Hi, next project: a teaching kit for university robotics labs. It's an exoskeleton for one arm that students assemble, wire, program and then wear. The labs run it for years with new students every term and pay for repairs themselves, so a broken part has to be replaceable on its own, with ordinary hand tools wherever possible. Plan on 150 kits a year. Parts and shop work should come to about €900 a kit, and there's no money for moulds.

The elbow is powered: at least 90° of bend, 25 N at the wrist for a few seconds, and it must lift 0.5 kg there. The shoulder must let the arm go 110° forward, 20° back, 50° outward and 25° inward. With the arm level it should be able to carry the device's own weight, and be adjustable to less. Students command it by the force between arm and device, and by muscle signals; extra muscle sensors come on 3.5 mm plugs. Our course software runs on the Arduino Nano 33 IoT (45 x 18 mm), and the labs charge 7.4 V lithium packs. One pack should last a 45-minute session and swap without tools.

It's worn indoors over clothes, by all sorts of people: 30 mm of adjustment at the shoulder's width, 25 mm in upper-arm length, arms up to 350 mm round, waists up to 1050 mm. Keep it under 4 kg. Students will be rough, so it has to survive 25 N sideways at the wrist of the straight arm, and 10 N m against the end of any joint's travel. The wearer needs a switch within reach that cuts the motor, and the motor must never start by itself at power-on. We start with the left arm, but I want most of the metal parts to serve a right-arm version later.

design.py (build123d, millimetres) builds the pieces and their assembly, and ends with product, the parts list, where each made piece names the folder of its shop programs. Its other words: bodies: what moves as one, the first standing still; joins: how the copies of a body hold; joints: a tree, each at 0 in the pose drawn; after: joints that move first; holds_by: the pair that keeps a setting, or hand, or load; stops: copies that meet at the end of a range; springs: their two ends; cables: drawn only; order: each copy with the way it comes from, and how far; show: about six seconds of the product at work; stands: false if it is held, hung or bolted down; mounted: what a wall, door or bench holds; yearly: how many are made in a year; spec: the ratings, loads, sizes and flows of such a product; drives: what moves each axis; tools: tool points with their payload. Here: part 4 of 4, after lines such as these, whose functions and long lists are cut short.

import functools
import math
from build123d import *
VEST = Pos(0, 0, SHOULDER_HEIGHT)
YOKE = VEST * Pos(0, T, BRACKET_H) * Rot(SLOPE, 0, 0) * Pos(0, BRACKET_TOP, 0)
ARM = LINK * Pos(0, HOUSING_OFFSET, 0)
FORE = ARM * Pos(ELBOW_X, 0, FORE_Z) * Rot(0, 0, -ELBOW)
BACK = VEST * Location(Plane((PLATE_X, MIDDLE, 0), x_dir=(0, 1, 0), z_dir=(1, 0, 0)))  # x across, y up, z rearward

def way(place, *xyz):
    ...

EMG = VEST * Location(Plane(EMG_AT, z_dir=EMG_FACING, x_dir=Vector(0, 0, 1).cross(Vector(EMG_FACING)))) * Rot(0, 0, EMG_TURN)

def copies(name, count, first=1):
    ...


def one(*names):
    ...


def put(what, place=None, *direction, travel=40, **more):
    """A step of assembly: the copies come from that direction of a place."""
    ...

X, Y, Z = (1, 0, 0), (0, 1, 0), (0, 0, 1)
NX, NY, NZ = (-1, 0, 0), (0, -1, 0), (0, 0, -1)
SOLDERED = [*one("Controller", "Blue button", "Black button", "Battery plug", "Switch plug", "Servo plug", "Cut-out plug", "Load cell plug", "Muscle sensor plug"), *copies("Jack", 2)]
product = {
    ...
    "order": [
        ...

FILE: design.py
        {"group": "arm", "steps": [
            put("Arm plate"), put(one("Servo case", "Servo output"), ARM, *NZ), put(copies("Servo washer", 4), ARM, *NZ), put(copies("Servo screw", 4), ARM, *NZ),
            put("Elbow stop", ARM, *NZ), put("Elbow stop screw", ARM, *Z), put("Thermal cut-out", ARM, *Y),
            {"group": "shroud", "steps": [put("Elbow shroud"), put(copies("Shroud insert", 2), ARM, *Z)]}, put("@shroud", ARM, *NZ), put(copies("Shroud screw", 2), ARM, *Z),
            put(copies("Board spacer", 4), ARM, *Z), put(copies("Spacer screw", 4), ARM, *NZ),
            {"group": "cuff", "steps": [put("Arm saddle"), put(copies("Saddle insert", 4), ARM, *Z), put("Arm pad", ARM, *NZ), put("Arm strap", in_place="threaded")]},
            put("@cuff", ARM, *NZ), put(copies("Saddle screw", 4), ARM, *Z),
            {"group": "board", "steps": [put("Main board"), put(SOLDERED, ARM, *Z)]},
            put("@board", ARM, *Z), put(copies("Board screw", 4), ARM, *Z),
            # The muscle sensor's plug passes the plate's hole, and the grommet, already on its lead, follows it.
            put("Grommet", ARM, *Z), put("Cable tie", ARM, *Z), put("Side panel", ARM, *NY),
            {"group": "lever", "steps": [put("Forearm link"), put("Servo horn", ARM, *NZ), put(copies("Horn screw", 2), ARM, *Z), put("Elbow guard", ARM, *NZ), put(copies("Guard screw", 2), ARM, *NZ)]},
            put("@lever", ARM, *NZ), put("Spline screw", ARM, *NZ),
            {"group": "wrist", "steps": [
                put("Sensor carrier"), put(copies("Guide pin", 2), FORE, *NZ), put("Load cell", FORE, *Z), put(copies("Cell screw", 2), FORE, *NY), put("Forearm plug", FORE, *Z),
                put("Wrist shell", FORE, *Y), put(copies("Shell washer", 2), FORE, *Y), put(copies("Shell screw", 2), FORE, *Y),
                # The elbow cable comes with both glands, their nuts and a plug at each end. At each cover it is laid in through the slit,
                # between gland and nut; it slides in the gland while it is plugged in, and the gland's cap is tightened last.
                {"group": "wrist cover", "steps": [put("Forearm cover"), put(copies("Forearm insert", 2), FORE, *NZ), put("Gland-2", FORE, *NX), put("Gland nut-2", FORE, *X, travel=10)]},
                put("@wrist cover", FORE, *Z), put(copies("Forearm screw", 2), FORE, *NZ), put("Wrist pad", FORE, *X, travel=70), put("Wrist strap", in_place="threaded")]},
            put("@wrist", FORE, *Z, travel=110), put("Cuff washer", FORE, *NZ), put("Cuff screw", FORE, *NZ),
            {"group": "cover", "steps": [put("Arm cover"), put(copies("Arm insert", 4), ARM, *NZ), put("Power switch", ARM, *NX), put("Gland", ARM, *X), put("Gland nut", ARM, *NX, travel=10)]},
            put("@cover", ARM, *Z), put(copies("Arm screw", 4), ARM, *NZ),
            {"group": "battery", "steps": [put("Battery holder"), put(one("Battery pack", "Battery socket"), ARM, *Z)]}, put("@battery", ARM, *NX, travel=170)]},
        put("Back panel"), put("Back lining", BACK, *NZ), put(one("Left waist pad", "Right waist pad"), BACK, *NZ, travel=120), put(one("Left shoulder pad", "Right shoulder pad"), BACK, *NZ, travel=120),
        put([*one("Chest buckle", "Waist buckle"), *copies("Strap adjuster", 2), *copies("Belt adjuster", 2), *copies("Ladder lock", 2)], BACK, *NZ),
        put(copies("Shoulder webbing", 2), in_place="threaded"), put(copies("Shoulder patch", 2), VEST, *Z), put(one("Left side strap", "Right side strap"), in_place="threaded"),
        put([*copies("Lock loop", 2), *copies("Chest strap", 2), *copies("Waist belt", 2)], in_place="threaded"),
        put("@back frame", BACK, *Z, travel=200), put(copies("Vest washer", 4), BACK, *NZ), put(copies("Vest screw", 4), BACK, *NZ),
        put("Plate pocket", BACK, *Z),  # it is sewn on with the rest of the vest, and drawn over the plate's stem
        put("@shoulder unit", YOKE, *Z, travel=150), put(copies("Housing screw", 3), YOKE, *Z), put("Top cover", YOKE, *Z), put(copies("Top screw", 3), YOKE, *Z),
        put("@arm", ARM, *X, travel=200), put(copies("Length washer", 2), ARM, *NZ, travel=10), put(copies("Length screw", 2), ARM, *NZ, travel=15),
        put("Battery hatch", path=[list(way(ARM, -25, 0, 0)), list(way(ARM, 0, 0, 50))]),
        {"group": "sensor", "steps": [put("Muscle sensor"), put(copies("Electrode", 3), EMG, *NZ)]}, put("@sensor", VEST, *NX, travel=100),  # onto the wearer; its lead is already plugged in
    ],
    "show": [
        {"move": {"shoulder flexion": -24, "elbow": -60}, "seconds": 1},
        {"move": {"elbow": 34}, "seconds": 1.2},
        {"move": {"shoulder flexion": 66, "elbow": -50}, "seconds": 1.4},
        {"move": {"shoulder rotation": 40}, "seconds": 1},
        {"move": {"shoulder rotation": -15, "elbow": 0}, "seconds": 1.2},
        {"move": {"shoulder rotation": 0, "shoulder flexion": 0}, "seconds": 1.2},
    ],
    "stands": False,
    "mounted": one("Back panel"),  # strapped to the wearer, not bolted down
    "spec": {
        "grams": 2900,
        "volts": 7.4,
        "loads": [
            {"on": "Wrist shell-1", "newtons": 25, "way": list(way(FORE, *Y))},  # what the elbow must give at the cuff
            {"on": "Wrist shell-1", "newtons": 25, "way": list(way(FORE, *Z))},  # the wearer's push sideways
            *[{"joint": joint, "newton_metres": 10} for joint in ("shoulder rotation", "shoulder flexion", "elbow")],  # the wearer against the stops
        ],
    },
}
